We have a buyer for a six-rotor drone with a stabilised zoom camera underneath: a regional disaster service that surveys landslides, floods and damaged bridges. They fly, maintain and pay for their own fleet, so a motor has to be changeable in their workshop with hand tools, with no soldering or gluing. Plan on 150 a year. Aim for a build cost under €9,000 without the camera, and under €30,000 of tooling in all. We have machining, sheet metal, welding, printing and a composites bench in house, and suppliers for castings, extrusions, moulding, forming, rubber, springs, gears and circuit boards.

It has to lift 2.75 kg of payload, camera unit included, and hover 15 minutes with all of that. The tender says 8.47 kg ready to fly with camera and batteries. It travels assembled in a van bay 1.3 m square and 750 mm high. The body must be IP54. Landings are rough: allow 156 N upward on either skid, at its middle or its heel, and 78 N along it when drifting. Keep the camera 90 mm off the ground wherever it points. It should see all round, from 30° above the horizon to straight down, and stay level while the craft banks 30°. They fly under bridges, so it must sense what is overhead. It needs a live picture on the ground, lamps that people below can see at dusk, and a remote motor stop that works whatever the autopilot is doing.

They already own the batteries: 22.2 V, 12 Ah, 190 x 75 x 60 mm, 1.62 kg each. The camera is theirs too: 0.45 kg, a body 53 long, 70 wide and 62 high with a 70 mm lens barrel, 113 mm long overall, on a 1/4-20 UNC camera thread.

## Design

**1. What the craft must lift and survive**

- I budget 8.3 kg with two packs and no payload. With 2.75 kg more it weighs 11.0 kg, or 108 N: 18 N a rotor in hover.
- The landing load of 156 N a skid is 2.9 g at that mass. On a heel, 243 mm from the strut, it also gives 156 x 0.243 = 38 N·m. The 78 N drift load bends a strut less than this.
- For two packs on their tray I allow 96 N, about 3 g. Shared by eight pads, it puts 24 N x 34 mm on the tray's 40 mm middle strip: 34 MPa, against 193 yield.

**2. Six rotors in a 1.3 m bay**

- Propellers of 381 mm (15 in) sit on a 792 mm circle. The discs pass 15 mm apart and the span is 1,173 mm.
- 17 in propellers with the same gap would span 1,325 mm, too wide. 16 in ones fit at 1,249 mm, but put each motor 25 mm further out and cost a fifth of the arm's bending stiffness.
- The craft fits the bay assembled, so the arms are fixed. Folding joints would add play where stiffness matters most.
- Six motors of 29 N peak thrust give 174 N, 1.6 times the loaded weight.
- Ideal hover power is 18 N x 8.1 m/s = 146 W a rotor. At 65% propeller and 89% drive efficiency the rotors draw about 68 A; gimbal, camera and electronics take up to 3.5 A more. Two packs, 80% used, last 24 x 0.8 x 60 / 71.5 = 16 minutes; one, though it saves 1.62 kg, would last about 10.

**3. A metal and carbon frame inside a loose weather shell**

- A one-piece carbon hull would be lighter. It needs hand lay-up for 150 hulls a year, and one crack grounds the whole hull. The cost aim and the owner's repairs decide against it.
- Instead, six milled 6061 blocks stand between a 1.52 mm deck and a 1.9 mm battery tray, 61 mm apart. Together they form a box that carries arms, legs and packs.
- The shell is rotationally moulded PA6, 2 mm thick, whose tool is far cheaper than an injection mould. It carries no flight or landing load.
- Nylon swells with damp, by an estimated 1.7 mm at nose and tail. The shell therefore sits on 3 mm foam tape, its collar seals slide on the arms, and the canopy's hem ring leaves 3 mm round the coaming.

**4. Arms stiffer than the rotors' shake**

- Strength is easy: 29 N at 300 mm gives 7 MPa in a 34 x 31 mm tube. Vibration decides. Hover is estimated at 84 to 97 Hz and peak speed is 123 Hz.
- For a rigidly held side arm with 0.35 kg at its end, √(3EI/L³m)/2π gives 176 Hz in 190 GPa carbon and 107 Hz in aluminium, before the frame's own give. The carbon arm's aluminium tip, 0.8 mm thick, lowers its figure to about 160 Hz. Aluminium falls inside the running range, so I buy high-modulus carbon tube.
- No screw enters the carbon. A bonded aluminium tip takes the holes and cools the speed controller. A keyed ring in the root sets the arm's angle in its block while the glue cures.

**5. A drive that comes out as one unit**

- Motor, controller and, on four arms, a downward lamp sit on one milled seat. Three M3 screws hold it in the tip and an O-ring seals it.
- The motors drive the propellers directly. Loaded hover needs about 225 W / 609 rad/s = 0.37 N·m, against 0.32 rated and 0.6 peak.

**6. Legs for rough ground**

- Fixed skids 560 mm apart avoid the motors and hinges of retracting legs. They hold the beam 347 mm up, which leaves the gimbal its ground clearance. The price is that struts cross the picture when the camera looks sideways.
- A 6.35 mm 7075 beam joins the legs and is screwed through the deck into the two side blocks. At its outer screws, 156 N x 188 mm = 29 N·m on 43 mm of net width gives about 100 MPa, against 500 yield. A heel landing adds 38 N·m of twist, about 60 MPa of shear.
- Struts are 25 x 1 mm 6061 tube, splayed 24°; a heel landing bends them to about 95 MPa. The skid tube sees 78 MPa where its core ends. Both are 6061-T6, which yields at 240.
- The M5 under each strut takes 38 N·m x cos 24° / 13.5 mm = 2.6 kN. In A2-70 steel it yields at 450 MPa x 14.2 mm² = 6.4 kN; its preload must exceed 2.6 kN to keep the joint shut.

**7. Three axes for a steady picture**

- Two axes would leave the picture swinging with the craft's heading, so I use pan, roll and tilt. Each has the same hollow direct-drive motor, 0.2 N·m rated and 0.3 peak, on two bearings.
- Tilt: the camera slides 7.8 mm each way to balance. A 2 mm error on 0.56 kg is 0.01 N·m, and quick moves add about 0.03.
- Roll: 0.8 kg at 5 mm off balance is 0.04 N·m, plus about 0.02 for a quick move.
- Pan: about 0.004 kg·m² brought to 180°/s in 0.1 s needs 0.13 N·m. The overhung arm adds about 0.12 at 30° of bank. Together that is above the rating and below the peak, so quick pans in a bank must be short.
- The arms are milled 6061 channels closed by covers, with the cable inside. A slip ring carries it through the pan axis.
- Four silicone dampers, 13.6 N/mm together, sag 1 mm under 1.4 kg and bounce at 16 Hz, far below the rotors. Two drop pins catch the unit if they tear.

**8. Power, signals and stopping**

- Both packs feed one hub with a fuse and latching transistor for each motor. A separate radio receiver resets the latches, independently of the autopilot.
- Both of its stop contacts must close, so a lost link or one broken wire does not drop the craft. The price is that with either fault the remote stop no longer works. So the hub watches both: the receiver has a link contact, and a resistor across each stop contact passes a small test current, which a broken wire ends. With either faulty the hub refuses a start; in flight it has the autopilot warn the pilot by telemetry to land.
- Each pack feeds the hub through an ideal diode, since a full pack joined straight to an emptier one can overheat it. The diodes would block the current of braking motors, so the speed controllers are set not to brake. A motor coasting at peak speed makes 7,400 / 420 = 17.6 V, less than even empty packs' 18 V. Drag slows a rotor in loaded hover with 0.37 N·m, more than the 0.6 - 0.37 = 0.23 N·m left to speed it up.
- Full thrust takes 160 A, too much for one pack's 100 A fuse, so the hub refuses a start on packs more than 0.1 V apart. At an estimated 10 mΩ a pack, that shifts 0.1 / 0.02 = 5 A, and the fuller one gives 85 A. Its plug is rated at 90 A, so the packs' resistance must be measured before release, and the 0.1 V limit lowered if it is under 5 mΩ, where the shift reaches 10 A.
- Motor leads run inside the arms. The camera cable leaves by a belly gland and hangs in a slack loop to the damped case.
- A stereo camera and range finder look up through three drained windows in the nose.
- The autopilot rides on soft mounts under a steel weight, at about 35 Hz.

**Making, at 150 a year**

- Rotationally moulded: shell. Vacuum formed: ASA canopy and nose cowl.
- Nylon powder printed: nose frame, antenna bosses, screw wells, lamp holders, antenna clamp, autopilot cover, option case. None needs a tool.
- Milled or turned 6061: blocks, arm keys and tips, motor seats, leg fittings, canopy posts, gimbal arms.
- Sawn tube: struts, skids, antenna boom.
- Laser cut, some bent: deck, tray, beam, damper plate, lid, covers, cradle, hem ring, windows, weight, propeller caps.
- Pressed EPDM: collar seals and skid caps. Cut foam: gaskets, tape and pads. Turned polycarbonate: lamp lenses. Circuit boards: power hub, autopilot, lamp boards.
- Bought: carbon tubes, motors, propellers, controllers, radios, sensors, antennas, dampers, connectors, fasteners.

**Assembly**

1. Fit glands, vents, radios, hub, autopilot and the dowelled blocks to the deck.
2. Build both legs on the beam and screw it into the side blocks.
3. Stick the shell on, with its seals fitted dry. Push the arms through and bond them in the blocks.
4. Slide in the six drives, screw them fast and plug them in.
5. Screw on the tray with its posts, stereo camera and antennas.
6. Hang the case, then build the gimbal outward and balance it.
7. Strap in and plug in the packs with the main switch off. Plug in the canopy and close its four screws.
8. Check each motor's direction and that its speed controller is set not to brake, then fit the propellers.

**Check against the brief**

- Mass 8.47 kg: missed. I estimate 9.7 kg, the price of the metal frame, and stronger motors and a stiffer frame will add to it. I must ask whether the tender allows the total: one pack would give 8.1 kg, but too short a hover.
- Payload 2.75 kg: missed. It is lifted with 1.6 times thrust, but hover torque is above the motors' rating. Motor temperature is to be tested. It needs motors rated above 0.37 N·m, still limited to 123 Hz, and their weight and the stiffer frame's reckoned into hover torque and time. Motors and frame must be worked out together: the arms' modes stand only 6% above loaded hover, and 30 g more at an arm's end takes 1 - √(0.35 / 0.38) = 4% off them. Neither the stronger motors nor the stiffer frame is in the model below, and both hold up its release. So does a mount on the beam for the 1.35 kg of payload beyond the 1.4 kg camera unit, which isn't drawn yet either.
- Hover 15 min: 16 estimated, to be tested, but without the weight that motors and frame will gain. Hover power grows with weight to the power 1.5, and 15 minutes leave the rotors 73.3 A, so the margin is gone at 11.0 x (73.3 / 68)^(2/3) = 11.6 kg, 0.6 kg more than now.
- Bay: met, 1,173 mm span in 1,300 and, with the whip antenna, 654 mm high in 750.
- IP54 body: to be tested.
- Landing loads: met by the stresses above; to be proved on a first craft.
- Camera clearance 90 mm: met, about 103 at the worst, looking down and rolled, with the camera fully forward in its slot.
- View: met in range with the craft level, 45° up to 120° down and pan ±320°. The legs obstruct some views, and above about 20° arms and rotors enter the picture, so a clear view is missed.
- Levelling at 30° of bank: met in range, with roll ±45°. Together with the full view it is missed: with the craft tipped 30° toward the view, the camera reaches only 15° above the horizon, and arms and rotors enter the picture from 20° - 30°, or 10° below it. More tilt would only show the belly, so I must ask the buyer whether both limits on the view, and the legs across it, are acceptable.
- Overhead sensing, live picture, lamps at dusk, remote stop: provided, to be tested.
- Motor change: met, by screws and plugs, with fresh thread locker, and sealant under the seat's screws. Spare motors must be stocked with bullet plugs already on their leads. If the speed controller is changed too, the new one must be set not to brake before flight. It is slow, since canopy, packs and the tray's 24 screws come off first. A cracked arm is a bonding job.
- Owner's packs and camera: met in size, voltage and camera thread; the packs need a 100 A fuse each and XT90-S plugs with long grips, and the camera's supply and plug are to be confirmed. The hub's diodes keep a full pack from overheating an emptier one, but packs more than 0.1 V apart must be charged alike before the craft will start.
- Cost and tooling: not costed; parts, labour and tools must be priced against €9,000 and €30,000 before release. The moulded shell, formed canopy, stock tubes and printed fittings serve them.
- Vibration: missed. The arms' vertical modes are estimated at 103 to 109 Hz, only 6% above loaded hover and below the peak speed of 123 Hz, so full power runs through them. The first frame needs a tap test. Clearing 123 Hz takes (123/103)² = 1.4 times the stiffness at the arm's end. The arm keeps its own give, 160 Hz if rigidly held, so deck and tray must hold the arms over (1/103² - 1/160²) / (1/123² - 1/160²) = 2.0 times as stiffly, at some weight. Heavier motors raise that figure and can also pull the sideways modes, now from 126 Hz, into the running range, so the hold must be stiffer both ways.

design.py (build123d, millimetres) builds the pieces and their assembly, and ends with product, the parts list, where each made piece names the folder of its shop programs. Its other words: bodies: what moves as one, the first standing still; joins: how the copies of a body hold; joints: a tree, each at 0 in the pose drawn; cables: drawn only; order: each copy with the way it comes from, and how far; show: about six seconds of the product at work; carries: the load of its use; yearly: how many are made in a year; spec: the ratings, loads, sizes and flows of such a product; drives: what moves each axis; tools: tool points with their payload; balances: it walks, flies, swims or balances. Part 1 of 4:

FILE: design.py
"""Six-rotor disaster survey and patrol drone with a three-axis camera gimbal. The nose points to -x."""

import functools
import math

from build123d import *


UP, DOWN = (Align.CENTER, Align.CENTER, Align.MIN), (Align.CENTER, Align.CENTER, Align.MAX)
PITCH = {2.5: 0.45, 3: 0.5, 4: 0.7, 5: 0.8, 12: 1.5, 16: 1}
CLEAR = {2.5: 2.9, 3: 3.4, 4: 4.5, 5: 5.5, 6: 6.5, 12: 12.5, 16: 16.5}
THIN, THICK, PLATE = 1.52, 3.04, 6.35  # stock aluminium
GLUE, PRINT_PLAY = 0.15, 0.25  # a side: the bond line of turned spigots, and the room that a printed fit leaves
LEAD_IN = 0.5


def corners(x, y, at=(0, 0)):
    """Four places, x and y to each side of a centre."""
    return [(at[0] + i * x, at[1] + j * y) for i, j in ((1, 1), (-1, 1), (-1, -1), (1, -1))]


def polar(radius, angles):
    return [(radius * math.cos(math.radians(a)), radius * math.sin(math.radians(a))) for a in angles]


DIAGONALS = (45, 135, 225, 315)

# Body: a hollow nylon weather shell, which floats on the frame and so is free to swell
BELLY_Z, ARM_H, RIM_H, WALL = 355, 37, 63, 2
TAPE_T = 3  # the foam tape between deck and shell, which gives 1 at its ends as the nylon swells
HALF_LENGTH, HALF_WIDTH = 222, 147
CHINE, SHOULDER = (0.3, 38), (1, 131)  # the flank's arcs below and above the arms: share of the half length, height
SKIN_ROWS = (TAPE_T, 5, 9, 15, 22, 29, ARM_H, 44, 52, RIM_H)
ROOM_ROWS = (TAPE_T + WALL, 9, 15, 22, 29, ARM_H, 46, 54, RIM_H - WALL)
ARMS, SIDE_ARMS, CORNER_ARMS = [30 + 60 * k for k in range(6)], (1, 4), (0, 2, 3, 5)
COLLAR_D, COLLAR_BORE, COLLAR_BLEND, COLLAR_START, COLLAR_DRILL = 42, 38.5, 1.5, 130, 32
COLLAR_ENDS = [152 if k in SIDE_ARMS else 205 for k in range(6)]
SEAL_L, SEAL_FLANGE, SEAL_PLAY, SEAL_GRIP, SEAL_LIP = 5, 1.5, 1, 0.6, 0.6  # a collar's seal: round the arm, its sleeve leaves play and its lip grips
BUTTON_X, BUTTON_FLAT_D, BUTTON_R, BUTTON_WALL = 227, 35, 4, 1.4  # a flat on the tail for the main switch; the moulding runs thin there
COAMING, COAMING_H, COAMING_R, RIM_R = (205, 131), 6, 3, 2.5  # the canopy laps over it
HATCH, BELLY_OPENING = (196, 122), (280, 196)  # half axes above; length and width below, where the deck shuts it
GLANDS, VENTS, VENT_THREAD = [(-50, 76), (-50, -76)], [(-115, 16), (-115, -16)], 10
ARM_Z, FLANGE_H = BELLY_Z + ARM_H, RIM_H + COAMING_H

# Arms: stock carbon tubes, each keyed and bonded in a block that stands between deck and tray.
# The rotors hover at 84 to 97 Hz and turn at 123 Hz at most; in the frame, the arms first bob at 103 Hz, and first sway, which unbalance drives, at 126 Hz.
ARM_D, ARM_WALL, ARM_END, ARM_LEAD_IN, CARBON_DENSITY = 34, 1.5, 351, 0.4, 1.55e-3
TIP_L, TIP_WALL, TIP_FLOOR, TIP_SPIGOT = 74, 0.8, 2.5, 24  # an aluminium tip takes the holes and the heat that the tube can't
KEY_W, KEY_L, KEY_PLAY, KEY_CHAMFER, KEY_FLANGE, KEY_SPIGOT = 6, 3, 0.1, 0.8, 1, 6
BLOCK_L, BLOCK_H, BLOCK_LIP, BLOCK_WAY, BLOCK_RING, BLOCK_R = 30, 61, 2, 29, 19, 5
BLOCK_FEET, BLOCK_SCREW_X, DOWEL_X = 16, (6, 26), 16  # to each side of the arm, and along it
SMALL_FOOT, LARGE_FOOT = (6, 9, 3, 7.5), (8, 12.5, 4, 10)  # width, height, thread and its depth
DOWEL, DOWEL_PRESS, DOWEL_SEAT, DOWEL_HOLE = (3, 8), 0.03, 8, 3.1  # pressed into a block, and a slip fit in the deck
ROOTS = [66 if k in SIDE_ARMS else 94 for k in range(6)]  # from the centre to each block
ARM_BORE, TIP_BORE, BLOCK_BORE = ARM_D - 2 * ARM_WALL, ARM_D - 2 * TIP_WALL, ARM_D + 2 * GLUE
PLUG_D, KEYWAY_DEPTH = ARM_BORE - 2 * GLUE, BLOCK_LIP + LEAD_IN

DOME, DOME_Z, SKIN = (221, 146, 123), 400, 1.3
GASKET_T, GASKET_SQUEEZE, GASKET_W, RING_T = 5, 1.4, 5, 3
RING_PLAY = 3  # round the coaming, which damp moves out by 1.7 at nose and tail
HEM_H = BELLY_Z + RIM_H + 1 - DOME_Z
RING_H = BELLY_Z + RIM_H + GASKET_T - GASKET_SQUEEZE - DOME_Z
SEAM_X, SEAM_GAP = -84, 0.8
PORT_X, PORT_Y, PORT_D, PORT_LEDGE = -130, 68, 34, 67
FINDER_X, FINDER_W, FINDER_R, FINDER_LEDGE = -148, 30, 3.5, 84
PORTS = [(PORT_X, s * PORT_Y) for s in (1, -1)]
PANE_FALL, LEDGE_UNDER = 10, 5  # each pane falls toward its well's lowest lip and ends just above it, so that rain runs off
WELL_Y, WELL_D, WELL_PLUG_D, FRONT_WELL_X, REAR_WELL_X = 88, 12, 15, -96, 104
FRONT_FLOOR, REAR_FLOOR = 7.2, 3.8  # thick enough to lie level with the lowest lip
GUIDE_D, GUIDE_L, CANOPY_SEAL = 15, 7, (10, 1.5, 1.25)  # the cone that finds a post; sealing washer: across, thick, and squeezed
FRONT_WELLS, REAR_WELLS = ([(x, s * WELL_Y) for s in (1, -1)] for x in (FRONT_WELL_X, REAR_WELL_X))
CAP_AT, CAP_D, CAP_H = (55, 0), 32, 121
CAP_SCREWS = [(-4, 9), (-4, -9)]  # off centre, so that the compass in the cap goes on one way only
WHIP_AT, WHIP_BOSS_D, WHIP_H, WHIP_TOP = (141, -59), 20, 89, 654
JACK_AT, JACK_HOLE, JACK_SEAT = (114, -117), 13, 2.5
BOSS_PLAY, BOSS_ROOF = 0.8, 2.5
SMA_D, SMA_PITCH, SMA_L, SMA_FLATS, SMA_COLLAR, SMA_NUT, SMA_TAIL = 6.35, 0.706, 11, 8, 2.5, 1.7, 7  # standard SMA bulkhead jack, 1/4-36 UNS
SMA_MATE = 5  # how far an antenna screws on
FRAME_GAP, FRAME_T, RIB_W, BOND_FLANGE, PANE_T, PANE_PLAY = 0.2, 2, 18, 7, 2, 1

# Motor seat, from the arm's end outward
MOTOR_R = 396
MOTOR_X = MOTOR_R - ARM_END
SEAT_FLANGE, SEAT_TOP, SEAT_UNDER, SEAT_NOSE_R = 3, 9, -4, 18
SPIGOT_L, SPIGOT_BORE, SPIGOT_FLOOR, SEAT_PIN_X = 14, 25, 2, -9.5
SEAT_RING, SEAT_RING_X, SEAT_GROOVE = (30, 1.5), -3.5, 2  # standard O-ring 30 x 1.5
ESC, ESC_X, ESC_THREAD, ESC_BED = (40, 17, 10), -50, 5, -13  # the speed controller lies inside the arm's tip, on a shelf of the seat
BULLET, BULLET_SOCKETS = (3.5, 6, 4.5, 9), [(5.3, 6), (0, 6), (-5.3, 6)]  # standard 3.5 bullet plug: pin and sleeve, across and long
SHELF_END = ESC_X - ESC[0] / 2
POCKET_W, POCKET_R, POCKET_ROOF, POCKET_END = 27, 4, 5, MOTOR_X + 12.5
WIRE_D, WIRE_SINK, WIRE_X, LANE, PHASE_D, LAMP_LEAD_D = 9, 12, 27, 1.8, 2.6, 1.8
PHASE_LANES, LAMP_LANE = [(LANE, LANE), (LANE, -LANE), (-LANE, -LANE)], (-LANE, LANE)
MOTOR_HOLES = polar(25 / 2, DIAGONALS)  # standard motor foot: four M3 on a 25 circle
LAMP_HOLES, LAMP_LEAD, LAMP_WAY, LAMP_TAIL = [(-31, 7.8), (-31, -7.8)], (0, -7.5), 6, (40, 29)
LAMP_ARMS, LAMP_D, LAMP_H, LAMP_BOARD_D = (0, 1, 4, 5), 30, 17, 24
LENS_WALL, HOLDER_T, BOARD_T = 1.5, 3, 1.6

# Rotors
MOTOR_D, MOTOR_BASE_D, MOTOR_H, MOTOR_SHAFT = 50, 46, 33, 4
MOTOR_BEARING, MOTOR_BEARING_AT = (4, 11, 4), (1, 22)
MOTOR_CORE = (11, 21, 11, 21)  # root and tip radius, underside and top of the laminations
TEETH, MAGNETS, TOOTH_W, AIR_GAP = 12, 14, 3, 0.5
PROP_D, HUB_D, HUB_H, PROP_CAP_D = 381, 22, 6, 21
PROP_HOLES = [(-6, 0), (6, 0)]  # standard propeller hub: 4 pilot, two M3 12 apart
BLADE = [(8, 13, 0, 4.5), (22, 19, 11, 4.2), (40, 32, 20, 3.8), (65, 40, 18, 3.4), (100, 35, 12, 2.8),
         (140, 27, 9, 2.1), (172, 18, 7, 1.5), (PROP_D / 2 - 0.1, 7, 6, 0.9)]  # radius, chord, pitch angle, thickness
BLADE_ANGLES = (112, 7, 60, 114, 179, 69)

SKID_Y, SKID_D, SKID_L, SKID_WALL, SPLAY = 280, 28, 486, 0.8, 24
FOOT_D, FOOT_L, FOOT_PLUG = 30, 11, 14
STRUT_D, STRUT_WALL, STRUT_L, STRUT_PIN = 25, 1, 315, 8
STRUT_PLUG_D, STRUT_PLUG_L, STRUT_PLUG_BORE = STRUT_D - 2 * STRUT_WALL - 2 * GLUE, 32, 17
TEE_D, TEE_LAND, TEE_H, TEE_WEB = 27, 8, 24, 28
CORE_D, CORE_L, CORE_HOLLOW, CORE_SEAT, CORE_HEAD_D = SKID_D - 2 * SKID_WALL - 2 * GLUE, 32, (20, 9), 8, 9.5
SOCKET_D, SOCKET_CONE, SOCKET_BORE, SOCKET_HOLES = 38, 10, 10, corners(8.5, 8.5)
SOCKET_THREAD, SOCKET_DRILL = 9, 12
BEAM_W, BEAM_WINDOW, BEAM_SWELL, SINK_D = 44, (32, 96), (56, 102, 124), 9  # the swell: its width, and from where to where
DECK_Z = BELLY_Z - THIN
SKID_Z, BEAM_Z = FOOT_D / 2, DECK_Z - PLATE
LEG_TOP_Y = SKID_Y - (BEAM_Z - SKID_Z) * math.tan(math.radians(SPLAY))
SOCKET_H = (BEAM_Z - SKID_Z) / math.cos(math.radians(SPLAY)) - TEE_H - STRUT_L
CLAMP_AT, CLAMP_L, CLAMP_WALL, CLAMP_SLIT, CLAMP_EAR, CLAMP_SCREW_X = 319, 14, 2.5, 1.5, 5.5, -19.5
BOOM_D, BOOM_WALL, BOOM_Y, BOOM_FROM, BOOM_L, BOOM_THREAD = 10, 2.5, 20, -18, 87, 10
BOOM_JACK, BOOM_DRILL = (7, 8.5), (5.6, 12.5)  # the jack's thread inside and outside the boom; the tap drill
DIPOLE_L, DIPOLE_LEAN, COAX_D = 80, 6, 3.2

# Deck: the frame's lower plate and the belly's skin
DECK, CLINCH_D = (300, 216), 4.2
LOW_POST, HUB_POST, STUD_H, EAR, EAR_T = 6, 8, 8, 5, 2
RADIO, RADIO_AT = (40, 24, 12), [(51, 77, 0), (51, -77, 0), (-48, -47, 0), (-48, 47, 0)]  # control, telemetry, video, stop
HUB_AT, HUB_HEAD, HUB_HEAD_X, HUB_TAIL, HUB_T = (40, 0), (80, 106), -8, (93, 58), 2
HUB_HOLES = [(-17.5, 28), (8.5, 28), (-24.5, -28), (1.5, -28), (70, 24.5), (70, -24.5)]
XT60, XT90 = (15.5, 8, 15, 7.2, 4.5), (21, 10, 20, 11, 6)  # standard plugs: length, width, socket height, pin pitch, pin hole
PLUG_GRIP, PACK_PLUG_H = 0.02, 26  # a pack's plug has a long shell, which reaches up to the fingers
SOCKET_ROW, SOCKET_PITCH = 31, 26
MOTOR_SOCKETS = [(HUB_HEAD_X + i * SOCKET_PITCH, s * SOCKET_ROW, -90 * s) for i, s in ((1, 1), (0, 1), (-1, 1), (-1, -1), (0, -1), (1, -1))]
PACK_SOCKETS = [(84, 14, 90), (84, -14, -90)]  # mirrored, so that the fields of the two packs' leads cancel at the compass
HUB_PORTS = {"avionics": (50, -17), "video": (50, -3), "payload": (52, 17), "switch": (68, 0), "stop": (-40, 9)}
PILOT_AT, PILOT, PILOT_HOLES, PILOT_HOLE_D = (-50, 0), (72, 52), corners(31, 21), 3.2
PILOT_PORTS = {"power": (30, -7), "gnss": (30, 7), "control": (-30, 11), "stereo": (-30, 0), "telemetry": (-30, -11),
               0: (14, 20), 1: (0, 20), 2: (-14, 20), 3: (-14, -20), 4: (0, -20), 5: (14, -20)}
SOFT_MOUNT, WEIGHT_T = (15, 11, 8, 0.8), 1.9  # across, high, across its ends, wall; with the weight, the autopilot bounces at 35 Hz and sways at 18
PILOT_COVER_H, COVER_WALL, PORT_H, PAYLOAD_PORT_H, PORT_WINDOWS = 7, 1.5, 4, 10, (8, 32, 38)
BUTTON_DEPTH, PANEL_NUT = 24, (19, 3)
HUB_Z, PILOT_Z = DECK_Z + HUB_POST, DECK_Z + LOW_POST + SOFT_MOUNT[1]

# Battery tray: the frame's upper plate
PACK, PACK_GAP, PACK_R, PACK_LEAD_H = (190, 75, 60), 0.5, 4, 22
PAD, PADS = (10, 56, 5), corners(77, 32) + corners(13, 38)
TRAY_T, TRAY_NOTCH, STOP_W, STOP_L, STOP_FLARE, STOP_PLAY = 1.9, (89, 31), 56, 20, 10, 0.5
TRAY_EDGE = [(-140, 47), (-140, 63), (-102, 97), (112, 97), (112, 66), (143, 56), (143, TRAY_NOTCH[1])]
TRAY_WINDOWS = [(x, 0, 50, 134) for x in (-45, 45)]
STRAP_X, STRAP_W, STRAP_T = 45, 20, 1.5
STEREO_SCREWS = [(PORT_X, 55), (PORT_X, -55)]
STUBS, STUB, STUB_EAR = [(-158, 55), (130, 45), (-158, -55)], (9, 32), 14  # the control link's two antennas and the stop link's stand on the tray, their ground plane
CANOPY_SOCKET, SOCKET_DEPTH, ELBOW = (130, -45), 16, (22, 24)
POST_D, POST_L, POST_THREAD, POST_DRILL = 8, 52, 12, 15
TRAY_Z = BELLY_Z + BLOCK_H
TRAY_TOP = TRAY_Z + TRAY_T
PACK_Z, WELL_H = TRAY_TOP + PAD[2], TRAY_TOP + POST_L - DOME_Z
PACK_SIDE, STOP_PAD_H = PACK[1] + PACK_GAP, STOP_L - PAD[0]
STOP_X = PACK[0] / 2 + STOP_PLAY + PAD[2] / math.cos(math.radians(STOP_FLARE)) - (STOP_PAD_H + PAD[2] * math.tan(math.radians(STOP_FLARE))) * math.sin(math.radians(STOP_FLARE))

# Gimbal base and option case
CASE_X, CASE, CASE_R, CASE_WALL = -10, (130, 104, 34), 18, 2.5
DAMPERS, DAMPER = corners(40, 30, (CASE_X, 0)), (20, 13, 12, 1.5)  # across, high, across its ends, wall; the gimbal sags 1 on them and bounces at 16 Hz
DAMPER_INSERT, DAMPER_VENT = (6, 4), 2
HANGER_SCREWS, HANGER_MARGIN = corners(16, 59), 8  # a bit holder passes the case and its socket
DROP_PINS, DROP_PIN_L, DROP_HOLE, DROP_WASHER = [(x, 0) for x, y in DAMPERS[:2]], 20, 7.5, (3.2, 9, 0.8)  # they catch the payload if the dampers tear
LID_SCREWS, TAPPING_PILOT, BOSS_D = corners(53, 40, (CASE_X, 0)), 2.3, 7
INSERT, CASE_SEAM = (4, 6), (22, 0.8, 0.5)  # a heat-set insert, across and long; the seam round the case: height, width, depth
CASE_LEDGE_T = 2  # the lid's gasket, of the canopy's section, bears on this ledge; the lid stops on the screw bosses
PAN_X, RECESS_D, RECESS_H, RECESS_ROOF, PAN_LEAD = -15, 50, 22, 3, (0, 9)
EYE_Y, EYE_D, EYE_BARREL, EYE_SCREW, EYE_PAD = -20, 28, 14, 10.5, 5.5
CONTROLLER, CONTROLLER_AT, MODEM, MODEM_AT = (40, 24, 10), (33, 0, 90), (30, 16, 8), (-12, -38, 0)
SHELF_H, CASE_ENTRY, SOCKET_NOSE, PLUG_L = 10.5, (0, 18), (3.5, 13), 44
HANGER_Z = BEAM_Z - THICK
LID_Z = HANGER_Z - DAMPER[1] - THIN
CASE_Z, CASE_RIM = LID_Z - CASE[2], CASE[2] - GASKET_T + GASKET_SQUEEZE

# Gimbal
GIMBAL_D, GIMBAL_H, GIMBAL_BORE = 46, 27, 7
GIMBAL_BEARING, GIMBAL_BEARING_AT, GIMBAL_CORE = (10, 15, 4), (5, 18), (11.5, 19, 10, 20)
STATOR_HOLES, ROTOR_HOLES, WAY_D, BUSH_BORE = polar(17, DIAGONALS), polar(12, DIAGONALS), 8, 6.5
SEMS_WASHERS, STATOR_THREAD, SLIP_RING = 1.1, 5.6, (6.5, 16)
ARM_W, PAN_ARM, ROLL_ARM, CRADLE = 30, (97, 96), (55, 77), (31, 50)  # from the rotor's axis to the bend, and on to the next axis; the camera swings clear at both ends of its slot
ARM_T, ARM_HUB_D, ARM_FILLET, ARM_CORNER = 11, 36, 10, 1.5
CHANNEL_W, CHANNEL_FLOOR, CHANNEL_FROM, CHANNEL_R, CUP_D, ROTOR_SINK, SUNK_HEAD = 20, 2, 14, 5, 41.6, 7.9, 6.72
COVER_T, COVER_FROM, COVER_EDGE, COVER_THREAD, COVER_DRILL = 1.21, 25, (5, 13, 28), 6, 7.5  # its screws: from its end, the corner and the motor's axis
CRADLE_T, CRADLE_R, IMU, IMU_X = 4.76, 6, (10, 11, 5), 19
STOP_PIN, STOP_PIN_R, STOP_PRESS, STOP_EAR, STOP_PAD, STOP_LUG = (5, 45), 29, 0.03, 6, (7, 9), 5
ROLL_STOP, TILT_STOP = 50, 125  # a lug meets the pin there; the other way, at 50 degrees of roll or of tilt up, the arm's own edge does
CAMERA_PLUG, CAMERA_PLUG_AT = (14, 8, 10), (-9, -10, 90)
CAMERA_BODY, CAMERA_FRONT, LENS_D, LENS_REACH, TILT = (53, 70, 62), 20, 70, 80, 15
BALANCE = 17  # the camera sits so far back that the tilt axis runs close by its centre of mass; the slot takes up the rest
TRIPOD_X, TRIPOD_D, TRIPOD_L, TRIPOD_SLOT = 2, 6.35, 9.5, (22, 7)  # standard 1/4-20 UNC camera screw
FOOT_Y = TRIPOD_X + BALANCE


def profile(*points):
    """A closed outline of (radius, height), to be revolved about z."""
    return Face(Wire.make_polygon([(r, 0, z) for r, z in points]))


def oval(plane, a, b):
    """An ellipse as one smooth closed curve, for lofts."""
    points = [plane.from_local_coords((x * a, y * b)) for x, y in polar(1, range(0, 360, 15))]
    return Face(Wire([Edge.make_spline(points, periodic=True, parameters=list(range(len(points) + 1)))]))


def bore(d, depth):
    """A hole down from each current place."""
    Cylinder(d / 2, depth, align=DOWN, mode=Mode.SUBTRACT)


def tapped(size, thread, drilled):
    bore(size, thread)
    bore(size - PITCH[size], drilled)


def at_height(points, z):
    return [(x, y, z) for x, y in points]


def placed(x, y, angle, z=0):
    return Pos(x, y, z) * Rot(0, 0, angle)


def point(place, x=0, y=0, z=0):
    return (place * Pos(x, y, z)).position


def ears(size, at):
    """The two screw places of an electronics module."""
    return [tuple(point(placed(*at), s * (size[0] / 2 + EAR)))[:2] for s in (1, -1)]


def pins(plug, at):
    """The plus and the minus pin of a power socket."""
    return [tuple(point(placed(*at), s * plug[3] / 2))[:2] for s in (-1, 1)]


def block_holes(arms, along=BLOCK_SCREW_X):
    """Where the screws or dowels of these arms' blocks pass deck or tray."""
    return [tuple(point(Rot(0, 0, ARMS[k]), ROOTS[k] + x, s * BLOCK_FEET))[:2] for k in arms for x in along for s in (1, -1)]


CORNER_SCREWS, BEAM_SCREWS, TRAY_SCREWS, DOWELS = block_holes(CORNER_ARMS), block_holes(SIDE_ARMS), block_holes(range(6)), block_holes(range(6), [DOWEL_X])
MODULE_STUDS = [p for at in RADIO_AT for p in ears(RADIO, at)]
PILOT_POSTS = [(PILOT_AT[0] + x, PILOT_AT[1] + y) for x, y in PILOT_HOLES]
HUB_POSTS = [(HUB_AT[0] + x, HUB_AT[1] + y) for x, y in HUB_HOLES]
SHELF_SCREWS = ears(CONTROLLER, CONTROLLER_AT) + ears(MODEM, MODEM_AT)


# ---------------------------------------------------------------- body

def flank(z):
    """The share of its full length and width that the body has at z above its belly."""
    reach, depth = CHINE if z < ARM_H else SHOULDER
    return 1 - reach * (1 - math.sqrt(1 - ((z - ARM_H) / depth) ** 2))


def arm_plane(angle, distance):
    """Square to an arm, facing outward."""
    way = Vector(1, 0, 0).rotate(Axis.Z, angle)
    return Plane(way * distance + Vector(0, 0, ARM_H), x_dir=(0, 0, 1), z_dir=way)


@functools.cache
def hull(inset=0):
    """The solid body with a collar for each arm and a flat for the switch; with an inset, the room inside it."""
    def row(z):
        slope = flank(z + 0.5) - flank(z - 0.5)
        return oval(Plane.XY.offset(z), *[half * flank(z) - inset * math.hypot(1, half * slope) for half in (HALF_LENGTH, HALF_WIDTH)])

    with BuildPart() as part:
        loft([row(z) for z in (ROOM_ROWS if inset else SKIN_ROWS)])
        collars = [(angle, end - inset, COLLAR_D) for angle, end in zip(ARMS, COLLAR_ENDS)]
        for angle, end, d in [*collars, (0, BUTTON_X - min(inset, BUTTON_WALL), BUTTON_FLAT_D)]:
            with Locations(arm_plane(angle, COLLAR_START)):
                Cylinder(d / 2 - inset, end - COLLAR_START, align=UP)
        roots = [e for e in part.edges().filter_by(GeomType.BSPLINE) if COLLAR_D / 2 < e.bounding_box().size.Z < COLLAR_D + 1]
        fillet(roots, COLLAR_BLEND + inset)
        fillet(part.faces().filter_by(Plane.YZ).sort_by(Axis.X)[-1].edges(), BUTTON_R - inset)
        with BuildSketch(Plane.XY.offset(RIM_H - inset)):
            Ellipse(COAMING[0] - inset, COAMING[1] - inset)
        extrude(amount=COAMING_H)
        fillet(part.edges().filter_by(GeomType.ELLIPSE).sort_by(Axis.Z)[-1], COAMING_R - inset)
        if inset:
            fillet(part.edges().filter_by(GeomType.ELLIPSE).sort_by(Axis.Z)[0], COAMING_R)
        else:
            fillet(max(part.edges().filter_by(lambda e: abs(e.center().Z - RIM_H) < 0.01), key=lambda e: e.length), RIM_R)
    return part.part


def make_body():
    with BuildPart() as part:
        add(hull())
        with BuildPart(mode=Mode.SUBTRACT):
            add(hull(WALL))
            with BuildSketch(Plane.XY.offset(FLANGE_H + 1)):
                Ellipse(*HATCH)
            extrude(amount=-WALL - 2)
            with BuildSketch(Plane.XY.offset(TAPE_T - 1)):
                SlotOverall(*BELLY_OPENING)
            extrude(amount=WALL + 2)
            with Locations([arm_plane(a, end) for a, end in zip(ARMS, COLLAR_ENDS)]):
                Cylinder(COLLAR_BORE / 2, 2 * COLLAR_DRILL)
            with Locations(arm_plane(0, BUTTON_X)):
                Cylinder(CLEAR[16] / 2, 4 * WALL)
    return part.part


def make_belly_seal():
    """Double-sided foam tape: it holds the shell on the deck, and keeps the rain out."""
    with BuildPart() as part:
        with BuildSketch():
            SlotOverall(*DECK)
            SlotOverall(*BELLY_OPENING, mode=Mode.SUBTRACT)
        extrude(amount=TAPE_T)
    return part.part


def make_collar_seal():
    """Bonded in a collar, whose end is z = 0; its lip slides along the arm as the shell swells."""
    sleeve, inside, lip = COLLAR_BORE / 2 - GLUE, ARM_D / 2 + SEAL_PLAY, ARM_D / 2 - SEAL_GRIP
    with BuildPart() as part:
        revolve(profile((inside, -SEAL_L), (sleeve, -SEAL_L), (sleeve, 0), (COLLAR_D / 2, 0), (COLLAR_D / 2, SEAL_FLANGE), (inside, SEAL_FLANGE),
                        (lip, SEAL_LIP), (lip, 0), (inside, 0)), Axis.Z)
    return part.part


def make_gasket():
    """Soft sponge: about 140 N shut it."""
    with BuildPart() as part:
        with BuildSketch():
            Ellipse(*[half + RING_PLAY + GASKET_W for half in COAMING])
            Ellipse(*[half + RING_PLAY for half in COAMING], mode=Mode.SUBTRACT)
        extrude(amount=GASKET_T)
    return part.part


# ---------------------------------------------------------------- arms and their blocks

def block_legs(foot):
    """The outlines of a block's legs on one side: down to a foot on the deck, and up to a small one under the tray."""
    (width, height), (top_width, top_height) = foot[:2], SMALL_FOOT[:2]
    inner, outer, top_inner, top_outer = (BLOCK_FEET + s * w / 2 for w in (width, top_width) for s in (-1, 1))
    return [[(inner, 0), (outer, 0), (outer, height), (0, ARM_H), (inner, height)],
            [(top_outer, BLOCK_H), (top_inner, BLOCK_H), (top_inner, ARM_H + top_inner), (0, ARM_H), (top_outer, BLOCK_H - top_height)]]


def block_section(foot):
    """Across the arm: a ring on four spread legs, which keep it from turning when the arm sways."""
    with BuildSketch() as section:
        with Locations((0, ARM_H)):
            Circle(BLOCK_RING)
        for outline in block_legs(foot):
            Polygon(*outline, align=None)
        mirror(about=Plane.YZ)
        crotches = [v for v in section.vertices() if abs(math.hypot(v.X, v.Y - ARM_H) - BLOCK_RING) < 0.01 and abs(v.Y - ARM_H) > 1]
        fillet(crotches + [v for v in section.vertices() if abs(v.Y - foot[1]) < 0.01 and abs(v.X) < BLOCK_FEET], BLOCK_R)
    return section.sketch


def block(foot):
    """The arm stops on the lip of its bore, whose keyway clocks it while the glue is wet; two dowels aim the block on the deck."""
    with BuildPart() as part:
        extrude(Plane.YZ * block_section(foot), BLOCK_L, dir=(1, 0, 0))
        with Locations(Plane.YZ.offset(BLOCK_L)), Locations((0, ARM_H)):
            bore(BLOCK_WAY, BLOCK_L)
            bore(BLOCK_BORE, BLOCK_L - BLOCK_LIP)
            Cone(BLOCK_BORE / 2, BLOCK_BORE / 2 + LEAD_IN, LEAD_IN, align=DOWN, mode=Mode.SUBTRACT)
        with Locations((0, 0, ARM_H)):
            Box(KEYWAY_DEPTH, KEY_W, BLOCK_H - ARM_H, align=(Align.MIN, Align.CENTER, Align.MIN), mode=Mode.SUBTRACT)
        for face, (width, height, size, thread) in ((Pos(0, 0, BLOCK_H), SMALL_FOOT), (Rot(180, 0, 0), foot)):
            with Locations(face), Locations([(x, s * BLOCK_FEET) for x in BLOCK_SCREW_X for s in (1, -1)]):
                tapped(size, thread, height)
        with Locations(Rot(180, 0, 0)), Locations((DOWEL_X, BLOCK_FEET), (DOWEL_X, -BLOCK_FEET)):
            bore(DOWEL[0] - DOWEL_PRESS, DOWEL_SEAT)
    return part.part


def make_corner_block():
    return block(SMALL_FOOT)


def make_side_block():
    """The leg beam is screwed into its two feet, so that the legs' bending goes into deck and tray as push and pull."""
    return block(LARGE_FOOT)


def arm_length(k):
    return ARM_END - TIP_L - ROOTS[k] - BLOCK_LIP - KEY_FLANGE


def arm_tube(k):
    """Along x from its root."""
    with BuildPart() as part:
        with BuildSketch(Plane.YZ):
            Circle(ARM_D / 2)
            Circle(ARM_BORE / 2, mode=Mode.SUBTRACT)
        extrude(amount=arm_length(k))
    return part.part


def make_corner_arm():
    return arm_tube(CORNER_ARMS[0])


def make_side_arm():
    return arm_tube(SIDE_ARMS[0])


def make_arm_key():
    """Bonded in the tube's root, on a bench jig that holds its tongue in line with the tip's holes; x = 0 stops on the block's lip."""
    end = KEY_FLANGE + KEY_SPIGOT
    with BuildPart() as part:
        with BuildSketch():
            Polygon((-KEY_L, BLOCK_WAY / 2), (end, BLOCK_WAY / 2), (end, PLUG_D / 2 - ARM_LEAD_IN), (end - ARM_LEAD_IN, PLUG_D / 2), (KEY_FLANGE, PLUG_D / 2),
                    (KEY_FLANGE, ARM_D / 2), (-KEY_L, ARM_D / 2), align=None)
        revolve(axis=Axis.X)
        with BuildSketch(Plane.YZ):
            Rectangle(2 * ARM_D, 2 * ARM_D)
            Rectangle(KEY_W - KEY_PLAY, ARM_D, align=(Align.CENTER, Align.MIN), mode=Mode.SUBTRACT)
        extrude(amount=-KEY_L, mode=Mode.SUBTRACT)
        chamfer(part.edges().filter_by(Axis.Z).group_by(Axis.X)[0], KEY_CHAMFER)
    return part.part


TIP_HOLES = [(SEAT_PIN_X, 1), (SEAT_PIN_X, -1), (ESC_X, -1)]  # x from the outer end; 1 on top or -1 below


def make_arm_tip():
    """It stands in the rotor's wash, and is the speed controller's heat sink."""
    floor, end = TIP_FLOOR - TIP_L, -TIP_L - TIP_SPIGOT
    with BuildPart() as part:
        with BuildSketch():
            Polygon((end, BLOCK_WAY / 2), (floor, BLOCK_WAY / 2), (floor, TIP_BORE / 2), (-ARM_LEAD_IN, TIP_BORE / 2), (0, TIP_BORE / 2 + ARM_LEAD_IN), (0, ARM_D / 2),
                    (-TIP_L, ARM_D / 2), (-TIP_L, PLUG_D / 2), (end + ARM_LEAD_IN, PLUG_D / 2), (end, PLUG_D / 2 - ARM_LEAD_IN), align=None)
        revolve(axis=Axis.X)
        with Locations([(x, 0, side * ARM_D / 2) for x, side in TIP_HOLES]):
            Cylinder(CLEAR[3] / 2, ARM_D / 2, mode=Mode.SUBTRACT)
    return part.part


# ---------------------------------------------------------------- canopy

@functools.cache
def dome(inset=0):
    """The canopy's egg, solid."""
    a, b, c = (half - inset for half in DOME)
    with BuildPart() as part:
        loft([oval(Plane.YZ.offset(a * along), b * across, c * across) for across, along in polar(1, range(-85, 86, 10))])
    return part.part


def on_dome(x, y):
    """The plane that touches the canopy's outside above x, y."""
    a, b, c = DOME
    z = c * math.sqrt(1 - (x / a) ** 2 - (y / b) ** 2)
    return Plane((x, y, z), z_dir=(x / a ** 2, y / b ** 2, z / c ** 2))


def pane_seat(x, y, z):
    """A pane's ledge, which falls the way the canopy does."""
    downhill = Vector(*tuple(on_dome(x, y).z_dir)[:2]).normalized()
    fall = math.radians(PANE_FALL)
    return Plane((x, y, z), x_dir=downhill * math.cos(fall) - Vector(0, 0, math.sin(fall)), z_dir=downhill * math.sin(fall) + Vector(0, 0, math.cos(fall)))


JACK = on_dome(*JACK_AT)
PORT_SEATS, FINDER_SEAT = [pane_seat(x, y, PORT_LEDGE) for x, y in PORTS], pane_seat(FINDER_X, 0, FINDER_LEDGE)


@functools.cache
def canopy_shell():
    """Formed over a raised tool: its inside, to which ring, frame and bosses are bonded, is the exact face."""
    with BuildPart() as part:
        add(dome())
        split(bisect_by=Plane.XY.offset(HEM_H), keep=Keep.TOP)
        add(dome(SKIN), mode=Mode.SUBTRACT)
    return part.part


def make_nose_cowl():
    with BuildPart() as part:
        add(canopy_shell())
        split(bisect_by=Plane.YZ.offset(SEAM_X - SEAM_GAP / 2), keep=Keep.BOTTOM)
        with BuildSketch():
            with Locations(PORTS):
                Circle(PORT_D / 2)
            with Locations((FINDER_X, 0)):
                RectangleRounded(FINDER_W, FINDER_W, FINDER_R)
            with Locations(FRONT_WELLS):
                Circle(WELL_PLUG_D / 2)
        extrude(amount=DOME[2], mode=Mode.SUBTRACT)
    return part.part


def make_canopy():
    with BuildPart() as part:
        add(canopy_shell())
        split(bisect_by=Plane.YZ.offset(SEAM_X + SEAM_GAP / 2), keep=Keep.TOP)
        with BuildSketch():
            with Locations(CAP_AT):
                Circle((CAP_D + BOSS_PLAY) / 2)
            with Locations(WHIP_AT):
                Circle((WHIP_BOSS_D + BOSS_PLAY) / 2)
            with Locations(REAR_WELLS):
                Circle(WELL_PLUG_D / 2)
        extrude(amount=DOME[2], mode=Mode.SUBTRACT)
        with Locations(JACK):
            Cylinder(JACK_HOLE / 2, 10, mode=Mode.SUBTRACT)
    return part.part


def make_hem_ring():
    """Bonded inside the hem, on a jig that also sets the wells' height: it ties the two skins together and presses the gasket, clear of the coaming."""
    share = math.sqrt(1 - ((RING_H + RING_T) / (DOME[2] - SKIN)) ** 2)
    with BuildPart() as part:
        with BuildSketch():
            Ellipse(*[(half - SKIN) * share - FRAME_GAP for half in DOME[:2]])
            Ellipse(*[half + RING_PLAY for half in COAMING], mode=Mode.SUBTRACT)
        extrude(amount=RING_T)
    return part.part


def well_plugs(places):
    """They stand in the skin's holes, flush with its outside, and locate it."""
    with BuildPart() as plugs:
        with Locations(at_height(places, WELL_H)):
            Cylinder(WELL_PLUG_D / 2 - PRINT_PLAY, DOME[2] / 2, align=UP)
        add(dome(), mode=Mode.INTERSECT)
    return plugs.part


def screw_wells(places, floor):
    """Each drains over its lowest lip; the cone under it brings its post in line."""
    with Locations(at_height(places, DOME[2])):
        bore(WELL_D, DOME[2] - WELL_H - floor)
        bore(CLEAR[5], DOME[2] - WELL_H)
    with Locations(at_height(places, WELL_H)):
        Cone(GUIDE_D / 2, POST_D / 2 + 2 * PRINT_PLAY, GUIDE_L, align=DOWN, mode=Mode.SUBTRACT)


def make_nose_frame():
    """Bonded under the seam: it joins the two skins, and carries the sensor wells and the front screws."""
    with BuildPart() as part:
        with BuildSketch(Plane.XY.offset(RING_H + RING_T + FRAME_GAP)):
            with Locations((SEAM_X, 0)):
                Rectangle(RIB_W, 2 * DOME[1])
            with Locations((PORT_X, 0)):
                SlotCenterToCenter(2 * PORT_Y, PORT_D + 14, rotation=90)
            with Locations((FINDER_X, 0)):
                RectangleRounded(FINDER_W + 14, FINDER_W + 14, 8)
            with Locations(((PORT_X + SEAM_X) / 2 + 4, 0)):
                RectangleRounded(SEAM_X - PORT_X, 2 * WELL_Y + 26, 12)
        extrude(amount=DOME[2])
        add(dome(SKIN + FRAME_GAP + FRAME_T), mode=Mode.SUBTRACT)
        with BuildPart():
            with Locations(at_height(PORTS, PORT_LEDGE - LEDGE_UNDER)):
                Cylinder(PORT_D / 2 + FRAME_T, DOME[2] / 2, align=UP)
            with Locations(at_height(FRONT_WELLS, WELL_H - GUIDE_L)):
                Cylinder(GUIDE_D / 2 + FRAME_T, DOME[2] / 2, align=UP)
            with BuildSketch(Plane.XY.offset(FINDER_LEDGE - LEDGE_UNDER)), Locations((FINDER_X, 0)):
                RectangleRounded(FINDER_W + 2 * FRAME_T, FINDER_W + 2 * FRAME_T, FINDER_R + FRAME_T)
            extrude(amount=DOME[2] / 2)
        add(dome(SKIN + FRAME_GAP), mode=Mode.INTERSECT)
        add(well_plugs(FRONT_WELLS))
        for at, seat in zip(PORTS, PORT_SEATS):
            with BuildPart(mode=Mode.SUBTRACT):
                with Locations(at):
                    Cylinder(PORT_D / 2, DOME[2], align=UP)
                split(bisect_by=seat, keep=Keep.TOP)
        with BuildPart(mode=Mode.SUBTRACT):
            with BuildSketch(), Locations((FINDER_X, 0)):
                RectangleRounded(FINDER_W, FINDER_W, FINDER_R)
            extrude(amount=DOME[2])
            split(bisect_by=FINDER_SEAT, keep=Keep.TOP)
        with BuildSketch():
            with Locations(PORTS):
                Circle(PORT_D / 2 - 3)
            with Locations((FINDER_X, 0)):
                RectangleRounded(FINDER_W - 6, FINDER_W - 6, FINDER_R)
        extrude(amount=DOME[2], mode=Mode.SUBTRACT)
        screw_wells(FRONT_WELLS, FRONT_FLOOR)
    return part.part


def bonded_boss(place, d, height):
    """A stub down from a place on the canopy, cut to the skin's inside, with a flange for the bond."""
    with BuildPart() as part:
        with Locations(place):
            Cylinder(d / 2 + BOND_FLANGE, 2 * height + 16)
        add(dome(SKIN + FRAME_GAP + FRAME_T), mode=Mode.SUBTRACT)
        with Locations(place):
            Cylinder(d / 2, height, align=DOWN)
        add(dome(SKIN + FRAME_GAP), mode=Mode.INTERSECT)
    return part.part


def antenna_boss(at, d, top, height, roof):
    """Stands through the skin, and gives an upright antenna a flat seat."""
    with BuildPart() as part:
        add(bonded_boss(Pos(*at, top), d - 2 * FRAME_T, height))
        with Locations((*at, top)):
            Cylinder(d / 2, height, align=DOWN)
            bore(CLEAR[6] + PRINT_PLAY, height)
        with Locations((*at, top - roof)):
            bore(d - 2 * FRAME_T, height)
    return part.part


def jack_pocket(place):
    """Holds a jack's hexagon, so that its nut is tightened from outside."""
    with BuildSketch(Plane(place).offset(-BOSS_ROOF)) as pocket:
        RegularPolygon(SMA_FLATS / 2 + PRINT_PLAY, 6, major_radius=False)
    return pocket.sketch


CAP_SEAT, WHIP_SEAT, JACK_PLACE = Pos(*CAP_AT, CAP_H), Pos(*WHIP_AT, WHIP_H), JACK.offset(-JACK_SEAT).location


def make_cap_boss():
    with BuildPart() as part:
        add(antenna_boss(CAP_AT, CAP_D, CAP_H, 9, BOSS_ROOF))
        with Locations(CAP_SEAT), Locations(CAP_SCREWS):
            bore(CLEAR[3], BOSS_ROOF)
    return part.part


def make_whip_boss():
    with BuildPart() as part:
        add(antenna_boss(WHIP_AT, WHIP_BOSS_D, WHIP_H, 24, BOSS_ROOF + SMA_COLLAR))
        extrude(jack_pocket(WHIP_SEAT), -SMA_COLLAR, mode=Mode.SUBTRACT)
    return part.part


def make_jack_boss():
    with BuildPart() as part:
        add(bonded_boss(JACK.location, JACK_HOLE + 2 * FRAME_T, JACK_SEAT + BOSS_ROOF + SMA_COLLAR))
        split(bisect_by=Plane.XY.offset(RING_H + RING_T + FRAME_GAP), keep=Keep.TOP)
        with Locations(JACK):
            bore(JACK_HOLE, JACK_SEAT)
            bore(CLEAR[6] + PRINT_PLAY, JACK_SEAT + BOSS_ROOF + 1)
        extrude(jack_pocket(JACK_PLACE), -SMA_COLLAR - 1, mode=Mode.SUBTRACT)
    return part.part


def make_right_well():
    """Sinks a rear screw to its post."""
    top = on_dome(*REAR_WELLS[0]).origin + Vector(0, 0, WELL_D)
    with BuildPart() as part:
        add(bonded_boss(Pos(top), GUIDE_D + 2 * FRAME_T, top.Z - WELL_H + GUIDE_L))
        add(well_plugs(REAR_WELLS[:1]))
        screw_wells(REAR_WELLS[:1], REAR_FLOOR)
    return part.part


def make_left_well():
    with BuildPart() as part:
        add(mirror(make_right_well(), Plane.XZ, mode=Mode.PRIVATE))
    return part.part


def make_port_window():
    with BuildPart() as part:
        Cylinder((PORT_D - PANE_PLAY) / 2, PANE_T, align=UP)
    return part.part


def make_finder_window():
    with BuildPart() as part:
        with BuildSketch():
            RectangleRounded(FINDER_W - PANE_PLAY, FINDER_W - PANE_PLAY, FINDER_R)
        extrude(amount=PANE_T)
    return part.part


def make_canopy_post():
    with BuildPart() as part:
        Cylinder(POST_D / 2, POST_L, align=UP)
        chamfer(part.edges().filter_by(GeomType.CIRCLE), LEAD_IN)
        with Locations(Pos(0, 0, POST_L), Rot(180, 0, 0)):
            tapped(4, POST_THREAD, POST_DRILL)
    return part.part


# ---------------------------------------------------------------- arm ends

SPIGOT_D = TIP_BORE - 2 * GLUE  # a slip fit: the screws draw the thin tip on to it


def make_motor_seat():
    """Along x: a shelf for the speed controller and a spigot, both in the arm, and a tongue under the motor whose pocket takes the leads.
    Three screws free it from the arm, with motor, controller and lamp."""
    near, far, root = SEAT_RING_X + SEAT_GROOVE / 2, SEAT_RING_X - SEAT_GROOVE / 2, SEAT_RING[0] / 2
    with BuildPart() as part:
        with BuildSketch():
            Polygon((SHELF_END, SPIGOT_BORE / 2), (-SPIGOT_FLOOR, SPIGOT_BORE / 2), (-SPIGOT_FLOOR, WIRE_D / 2), (SEAT_FLANGE + 2, WIRE_D / 2),
                    (SEAT_FLANGE + 2, 0), (MOTOR_X + SEAT_NOSE_R + 1, 0), (MOTOR_X + SEAT_NOSE_R + 1, ARM_D / 2), (0, ARM_D / 2), (0, SPIGOT_D / 2),
                    (near, SPIGOT_D / 2), (near, root), (far, root), (far, SPIGOT_D / 2), (SHELF_END + 1, SPIGOT_D / 2), (SHELF_END, SPIGOT_D / 2 - 1), align=None)
        revolve(axis=Axis.X)
        with BuildSketch(Plane.YZ.offset(-SPIGOT_L)):
            Rectangle(2 * ARM_D, 2 * ARM_D)
            with Locations((0, ESC_BED)):
                Rectangle(ESC[1], ARM_D / 2, align=(Align.CENTER, Align.MAX), mode=Mode.SUBTRACT)
        extrude(amount=SHELF_END, mode=Mode.SUBTRACT)
        with Locations((ESC_X, 0, 0)):
            bore(CLEAR[3], ARM_D)
        for z, align in ((SEAT_TOP, Align.MIN), (SEAT_UNDER, Align.MAX)):
            with Locations((SEAT_FLANGE, 0, z)):
                Box(2 * MOTOR_X, 2 * ARM_D, ARM_D, align=(Align.MIN, Align.CENTER, align), mode=Mode.SUBTRACT)
        with BuildSketch(), Locations((MOTOR_X, 0)):
            Rectangle(ARM_D, 2 * ARM_D, align=(Align.MIN, Align.CENTER))
            Circle(SEAT_NOSE_R, mode=Mode.SUBTRACT)
        extrude(amount=ARM_D, both=True, mode=Mode.SUBTRACT)
        with BuildSketch(Plane.XY.offset(POCKET_ROOF)), Locations((SEAT_FLANGE, 0)):
            RectangleRounded(POCKET_END - SEAT_FLANGE, POCKET_W, POCKET_R, align=(Align.MIN, Align.CENTER))
        extrude(amount=SEAT_UNDER - POCKET_ROOF, mode=Mode.SUBTRACT)
        for places, d in ((MOTOR_HOLES, CLEAR[3]), (LAMP_HOLES, 3), ([(0, 0), (WIRE_X - MOTOR_X, 0)], WIRE_D)):
            with Locations((MOTOR_X, 0, SEAT_TOP)), Locations(places):
                bore(d, SEAT_TOP - POCKET_ROOF)
        with Locations((WIRE_X, 0, POCKET_ROOF)):  # the phases bend round a bevel, not an edge
            Cone(WIRE_SINK / 2, WIRE_D / 2, (WIRE_SINK - WIRE_D) / 2, align=UP, mode=Mode.SUBTRACT)
        with Locations((SEAT_PIN_X, 0, 0)):
            Cylinder(3 / 2, ARM_D, mode=Mode.SUBTRACT)
    return part.part


def make_lamp_holder():
    """Board and lens are sealed on to it; two screws in its tail take the whole lamp off. z = 0 is the seat's underside."""
    spigot, well = LAMP_D / 2 - LENS_WALL - PRINT_PLAY, LAMP_BOARD_D / 2 + PRINT_PLAY
    with BuildPart() as part:
        revolve(profile((0, 0), (LAMP_D / 2, 0), (LAMP_D / 2, -HOLDER_T), (spigot, -HOLDER_T), (spigot, -HOLDER_T - 2.7), (spigot - 0.3, -HOLDER_T - 3),
                        (well, -HOLDER_T - 3), (well, -HOLDER_T), (0, -HOLDER_T)), Axis.Z)
        with BuildSketch():
            RectangleRounded(*LAMP_TAIL, 4, align=(Align.MAX, Align.CENTER))
        extrude(amount=-HOLDER_T)
        with Locations(LAMP_HOLES):
            Cylinder(3.2, POCKET_ROOF - SEAT_UNDER, align=UP)
            Hole(CLEAR[3] / 2)
        with Locations(LAMP_LEAD):
            Hole(LAMP_WAY / 2)
    return part.part


def make_lamp_board():
    with BuildPart() as part:
        Cylinder(LAMP_BOARD_D / 2, BOARD_T, align=UP)
    return part.part


LENS_EDGE = 2


def make_lamp_lens():
    with BuildPart() as part:
        Cylinder(LAMP_D / 2, LAMP_H, align=UP)
        fillet(part.edges().sort_by(Axis.Z)[-1], LENS_EDGE)
        Cylinder(LAMP_D / 2 - LENS_WALL, LAMP_H - LENS_EDGE, align=UP, mode=Mode.SUBTRACT)
    return part.part


def make_propeller_cap():
    with BuildPart() as part:
        Cylinder(PROP_CAP_D / 2, THIN, align=UP)
        with Locations(PROP_HOLES):
            Hole(PILOT_HOLE_D / 2)
    return part.part


# ---------------------------------------------------------------- landing gear

def beam_outline():
    width, start, end = BEAM_SWELL
    with BuildSketch() as plan:
        SlotCenterToCenter(2 * LEG_TOP_Y, BEAM_W, rotation=90)
        with Locations([(0, s * (start + end) / 2) for s in (1, -1)]):
            SlotCenterToCenter(end - start, width, rotation=90)
        RectangleRounded(*BEAM_WINDOW, 10, mode=Mode.SUBTRACT)
    return plan.sketch


def make_leg_beam():
    """Screwed through the deck into both side blocks, and widest where it reaches out to the legs; no load of theirs passes the nylon shell."""
    with BuildPart() as part:
        extrude(beam_outline(), PLATE)
        for places, d in ((HANGER_SCREWS, 4), (BEAM_SCREWS, CLEAR[4])):
            with Locations(places):
                Hole(d / 2)
        with Locations((0, LEG_TOP_Y, PLATE), (0, -LEG_TOP_Y, PLATE)), Locations(SOCKET_HOLES):
            CounterSinkHole(CLEAR[4] / 2, SINK_D / 2, counter_sink_angle=90)
    return part.part


SOCKET_FACE = Pos(0, 0, SOCKET_H) * Rot(SPLAY, 0, 0)
SOCKET_BLANK_H = math.ceil(SOCKET_H + SOCKET_D / 2 * math.tan(math.radians(SPLAY)))

def make_leg_socket():
    with BuildPart() as part:
        revolve(profile((STRUT_PLUG_BORE / 2, -STRUT_PLUG_L), (STRUT_PLUG_D / 2 - 1, -STRUT_PLUG_L), (STRUT_PLUG_D / 2, 1 - STRUT_PLUG_L), (STRUT_PLUG_D / 2, 0),
                        (STRUT_D / 2, 0), (SOCKET_D / 2, SOCKET_CONE), (SOCKET_D / 2, SOCKET_BLANK_H), (SOCKET_BORE / 2, SOCKET_BLANK_H),
                        (SOCKET_BORE / 2, 0), (STRUT_PLUG_BORE / 2, 0)), Axis.Z)
        split(bisect_by=Plane(SOCKET_FACE), keep=Keep.BOTTOM)
        with Locations(SOCKET_FACE), Locations(SOCKET_HOLES):
            tapped(4, SOCKET_THREAD, SOCKET_DRILL)
        with Locations(Plane.YZ), Locations((0, -STRUT_PIN)):
            Cylinder(3 / 2, STRUT_D, mode=Mode.SUBTRACT)
    return part.part


def make_strut():
    with BuildPart() as part:
        with BuildSketch():
            Circle(STRUT_D / 2)
            Circle(STRUT_D / 2 - STRUT_WALL, mode=Mode.SUBTRACT)
        extrude(amount=STRUT_L)
        with Locations(Plane.YZ), Locations((0, STRUT_PIN), (0, STRUT_L - STRUT_PIN)):
            Cylinder(CLEAR[3] / 2, 2 * STRUT_D, mode=Mode.SUBTRACT)
    return part.part


def make_tee():
    """A saddle on the skid, whose axis is x, with a spigot for the strut."""
    top = TEE_H + STRUT_PLUG_L
    with BuildPart() as part:
        revolve(profile((5 / 2, TEE_LAND), (TEE_D / 2, TEE_LAND), (TEE_D / 2, SKID_D / 2 + 1), (STRUT_D / 2, TEE_H), (STRUT_PLUG_D / 2, TEE_H), (STRUT_PLUG_D / 2, top - 1),
                        (STRUT_PLUG_D / 2 - 1, top), (STRUT_PLUG_BORE / 2, top), (STRUT_PLUG_BORE / 2, TEE_WEB), (5 / 2, TEE_WEB)), Axis.Z)
        with Locations(Plane.YZ):
            Cylinder(SKID_D / 2, 2 * TEE_D, mode=Mode.SUBTRACT)
            with Locations((0, TEE_H + STRUT_PIN)):
                Cylinder(3 / 2, STRUT_D, mode=Mode.SUBTRACT)
    return part.part


def make_skid():
    with BuildPart() as part:
        with BuildSketch(Plane.YZ):
            Circle(SKID_D / 2)
            Circle(SKID_D / 2 - SKID_WALL, mode=Mode.SUBTRACT)
        extrude(amount=SKID_L / 2, both=True)
        Hole(CLEAR[5] / 2)
        bore(CORE_HEAD_D, SKID_D)
    return part.part


def make_skid_core():
    """Fills the skid under the tee, and takes the head of the tee's screw."""
    with BuildPart() as part:
        Cylinder(CORE_D / 2, CORE_L, rotation=(0, 90, 0))
        chamfer(part.edges().filter_by(GeomType.CIRCLE), LEAD_IN)
        with Locations(Plane.YZ.offset(CORE_L / 2), (-Plane.YZ).offset(CORE_L / 2)):
            bore(*CORE_HOLLOW)
        Hole(CLEAR[5] / 2)
        with Locations((0, 0, -CORE_SEAT)):
            bore(CORE_HEAD_D, SKID_D)
    return part.part


def make_skid_cap():
    plug, hollow = SKID_D / 2 - SKID_WALL + 0.4, SKID_D / 2 - SKID_WALL - 4
    with BuildPart() as part:
        revolve(profile((0, FOOT_L), (FOOT_D / 2, FOOT_L), (FOOT_D / 2, 0), (plug, 0), (plug, 2 - FOOT_PLUG), (plug - 1, -FOOT_PLUG),
                        (hollow + 0.5, -FOOT_PLUG), (hollow, FOOT_L - 5), (0, FOOT_L - 5)), Axis.Z)
        fillet(part.edges().sort_by(Axis.Z)[-1], 5)
    return part.part


def make_antenna_clamp():
    """A slit collar on the strut, with an eye for the boom."""
    ear_end = CLAMP_SCREW_X - 5
    with BuildPart() as part:
        with BuildSketch():
            Circle(STRUT_D / 2 + CLAMP_WALL)
            Rectangle(-ear_end, 2 * CLAMP_EAR, align=(Align.MAX, Align.CENTER))
            Rectangle(22, BOOM_Y, align=(Align.CENTER, Align.MIN))
        extrude(amount=CLAMP_L / 2, both=True)
        with Locations(Plane.YZ), Locations((BOOM_Y, 0)):
            Cylinder(CLAMP_L / 2, 22)
            Cylinder(BOOM_D / 2 + FRAME_GAP, 22, mode=Mode.SUBTRACT)
        Hole(STRUT_D / 2)
        Box(-ear_end, CLAMP_SLIT, CLAMP_L, align=(Align.MAX, Align.CENTER, Align.CENTER), mode=Mode.SUBTRACT)
        with Locations(Pos(CLAMP_SCREW_X, CLAMP_EAR, 0) * Rot(-90, 0, 0)):
            bore(4, CLAMP_EAR)
            bore(CLEAR[3], 2 * CLAMP_EAR)
    return part.part


def make_antenna_boom():
    """Tapped 1/4-36 UNS for an SMA jack, whose lead ends in an MMCX plug that passes the bore and the gland."""
    with BuildPart() as part:
        Cylinder(BOOM_D / 2, BOOM_L, align=UP)
        with Locations((0, 0, BOOM_L)):
            bore(SMA_D, BOOM_THREAD)
            bore(*BOOM_DRILL)
            bore(BOOM_D - 2 * BOOM_WALL, BOOM_L)
    return part.part


# ---------------------------------------------------------------- deck, boards and tray

def windows(rows, radius=6):
    for x, y, length, width in rows:
        with Locations((x, y)):
            RectangleRounded(length, width, radius, mode=Mode.SUBTRACT)


def round_holes(*groups):
    for places, d in groups:
        with Locations(places):
            Circle(d / 2, mode=Mode.SUBTRACT)


def deck_blank():
    with BuildSketch() as plan:
        SlotOverall(*DECK)
        round_holes((PILOT_POSTS + HUB_POSTS, CLINCH_D), (MODULE_STUDS, 3), (GLANDS + VENTS, CLEAR[12]), (CORNER_SCREWS, CLEAR[3]), (BEAM_SCREWS, CLEAR[4]))
    return plan.sketch


def make_deck():
    """Shuts the belly from below: it ties the blocks' feet together, and gives the heat of hub and radios to the outside air."""
    with BuildPart() as part:
        extrude(deck_blank(), THIN, dir=(0, 0, 1))
        with Locations(DOWELS):
            Hole(DOWEL_HOLE / 2)
    return part.part


def make_power_hub():
    with BuildPart() as part:
        with BuildSketch() as plan:
            with Locations((HUB_HEAD_X, 0)):
                Rectangle(*HUB_HEAD)
            Rectangle(*HUB_TAIL, align=(Align.MIN, Align.CENTER))
            fillet(plan.vertices(), 3)
            round_holes((HUB_HOLES, PILOT_HOLE_D), *[(pins(XT60, at), XT60[4]) for at in MOTOR_SOCKETS], *[(pins(XT90, at), XT90[4]) for at in PACK_SOCKETS])
        extrude(amount=HUB_T)
    return part.part


def make_autopilot():
    with BuildPart() as part:
        with BuildSketch():
            RectangleRounded(*PILOT, 4)
            round_holes((PILOT_HOLES, PILOT_HOLE_D))
        extrude(amount=BOARD_T)
    return part.part


PILOT_LID = (PILOT[0] + 2 * COVER_WALL + 1, PILOT[1] + 2 * COVER_WALL + 1, 6)


def port_windows(outward=0):
    """Over the autopilot's four rows of sockets, and so much further out."""
    width, ends, sides = PORT_WINDOWS
    with BuildSketch() as plan:
        with GridLocations(2 * PILOT_PORTS["power"][0] + outward, 0, 2, 1):
            RectangleRounded(width + outward, ends, 1)
        with GridLocations(0, 2 * PILOT_PORTS[1][1] + outward, 1, 2):
            RectangleRounded(sides, width + outward, 1)
    return plan.sketch


def make_autopilot_cover():
    """Keeps draught and light off the barometer; its four windows leave the sockets free."""
    with BuildPart() as part:
        with BuildSketch():
            RectangleRounded(*PILOT_LID)
        extrude(amount=PILOT_COVER_H)
        with BuildSketch():
            RectangleRounded(PILOT[0] + 1, PILOT[1] + 1, PILOT_LID[2] - COVER_WALL)
        extrude(amount=PILOT_COVER_H - COVER_WALL, mode=Mode.SUBTRACT)
        with Locations(PILOT_HOLES):
            Cylinder(BOSS_D / 2, PILOT_COVER_H, align=UP)
            Hole(CLEAR[3] / 2)
        extrude(port_windows(), PILOT_COVER_H, dir=(0, 0, 1), mode=Mode.SUBTRACT)
    return part.part


def make_autopilot_weight():
    """Screwed on the cover, it tunes the soft mounts to far below the rotors' speed."""
    with BuildPart() as part:
        with BuildSketch():
            RectangleRounded(*PILOT_LID)
            add(port_windows(PORT_WINDOWS[0]), mode=Mode.SUBTRACT)
            round_holes((PILOT_HOLES, CLEAR[3]))
        extrude(amount=WEIGHT_T)
    return part.part
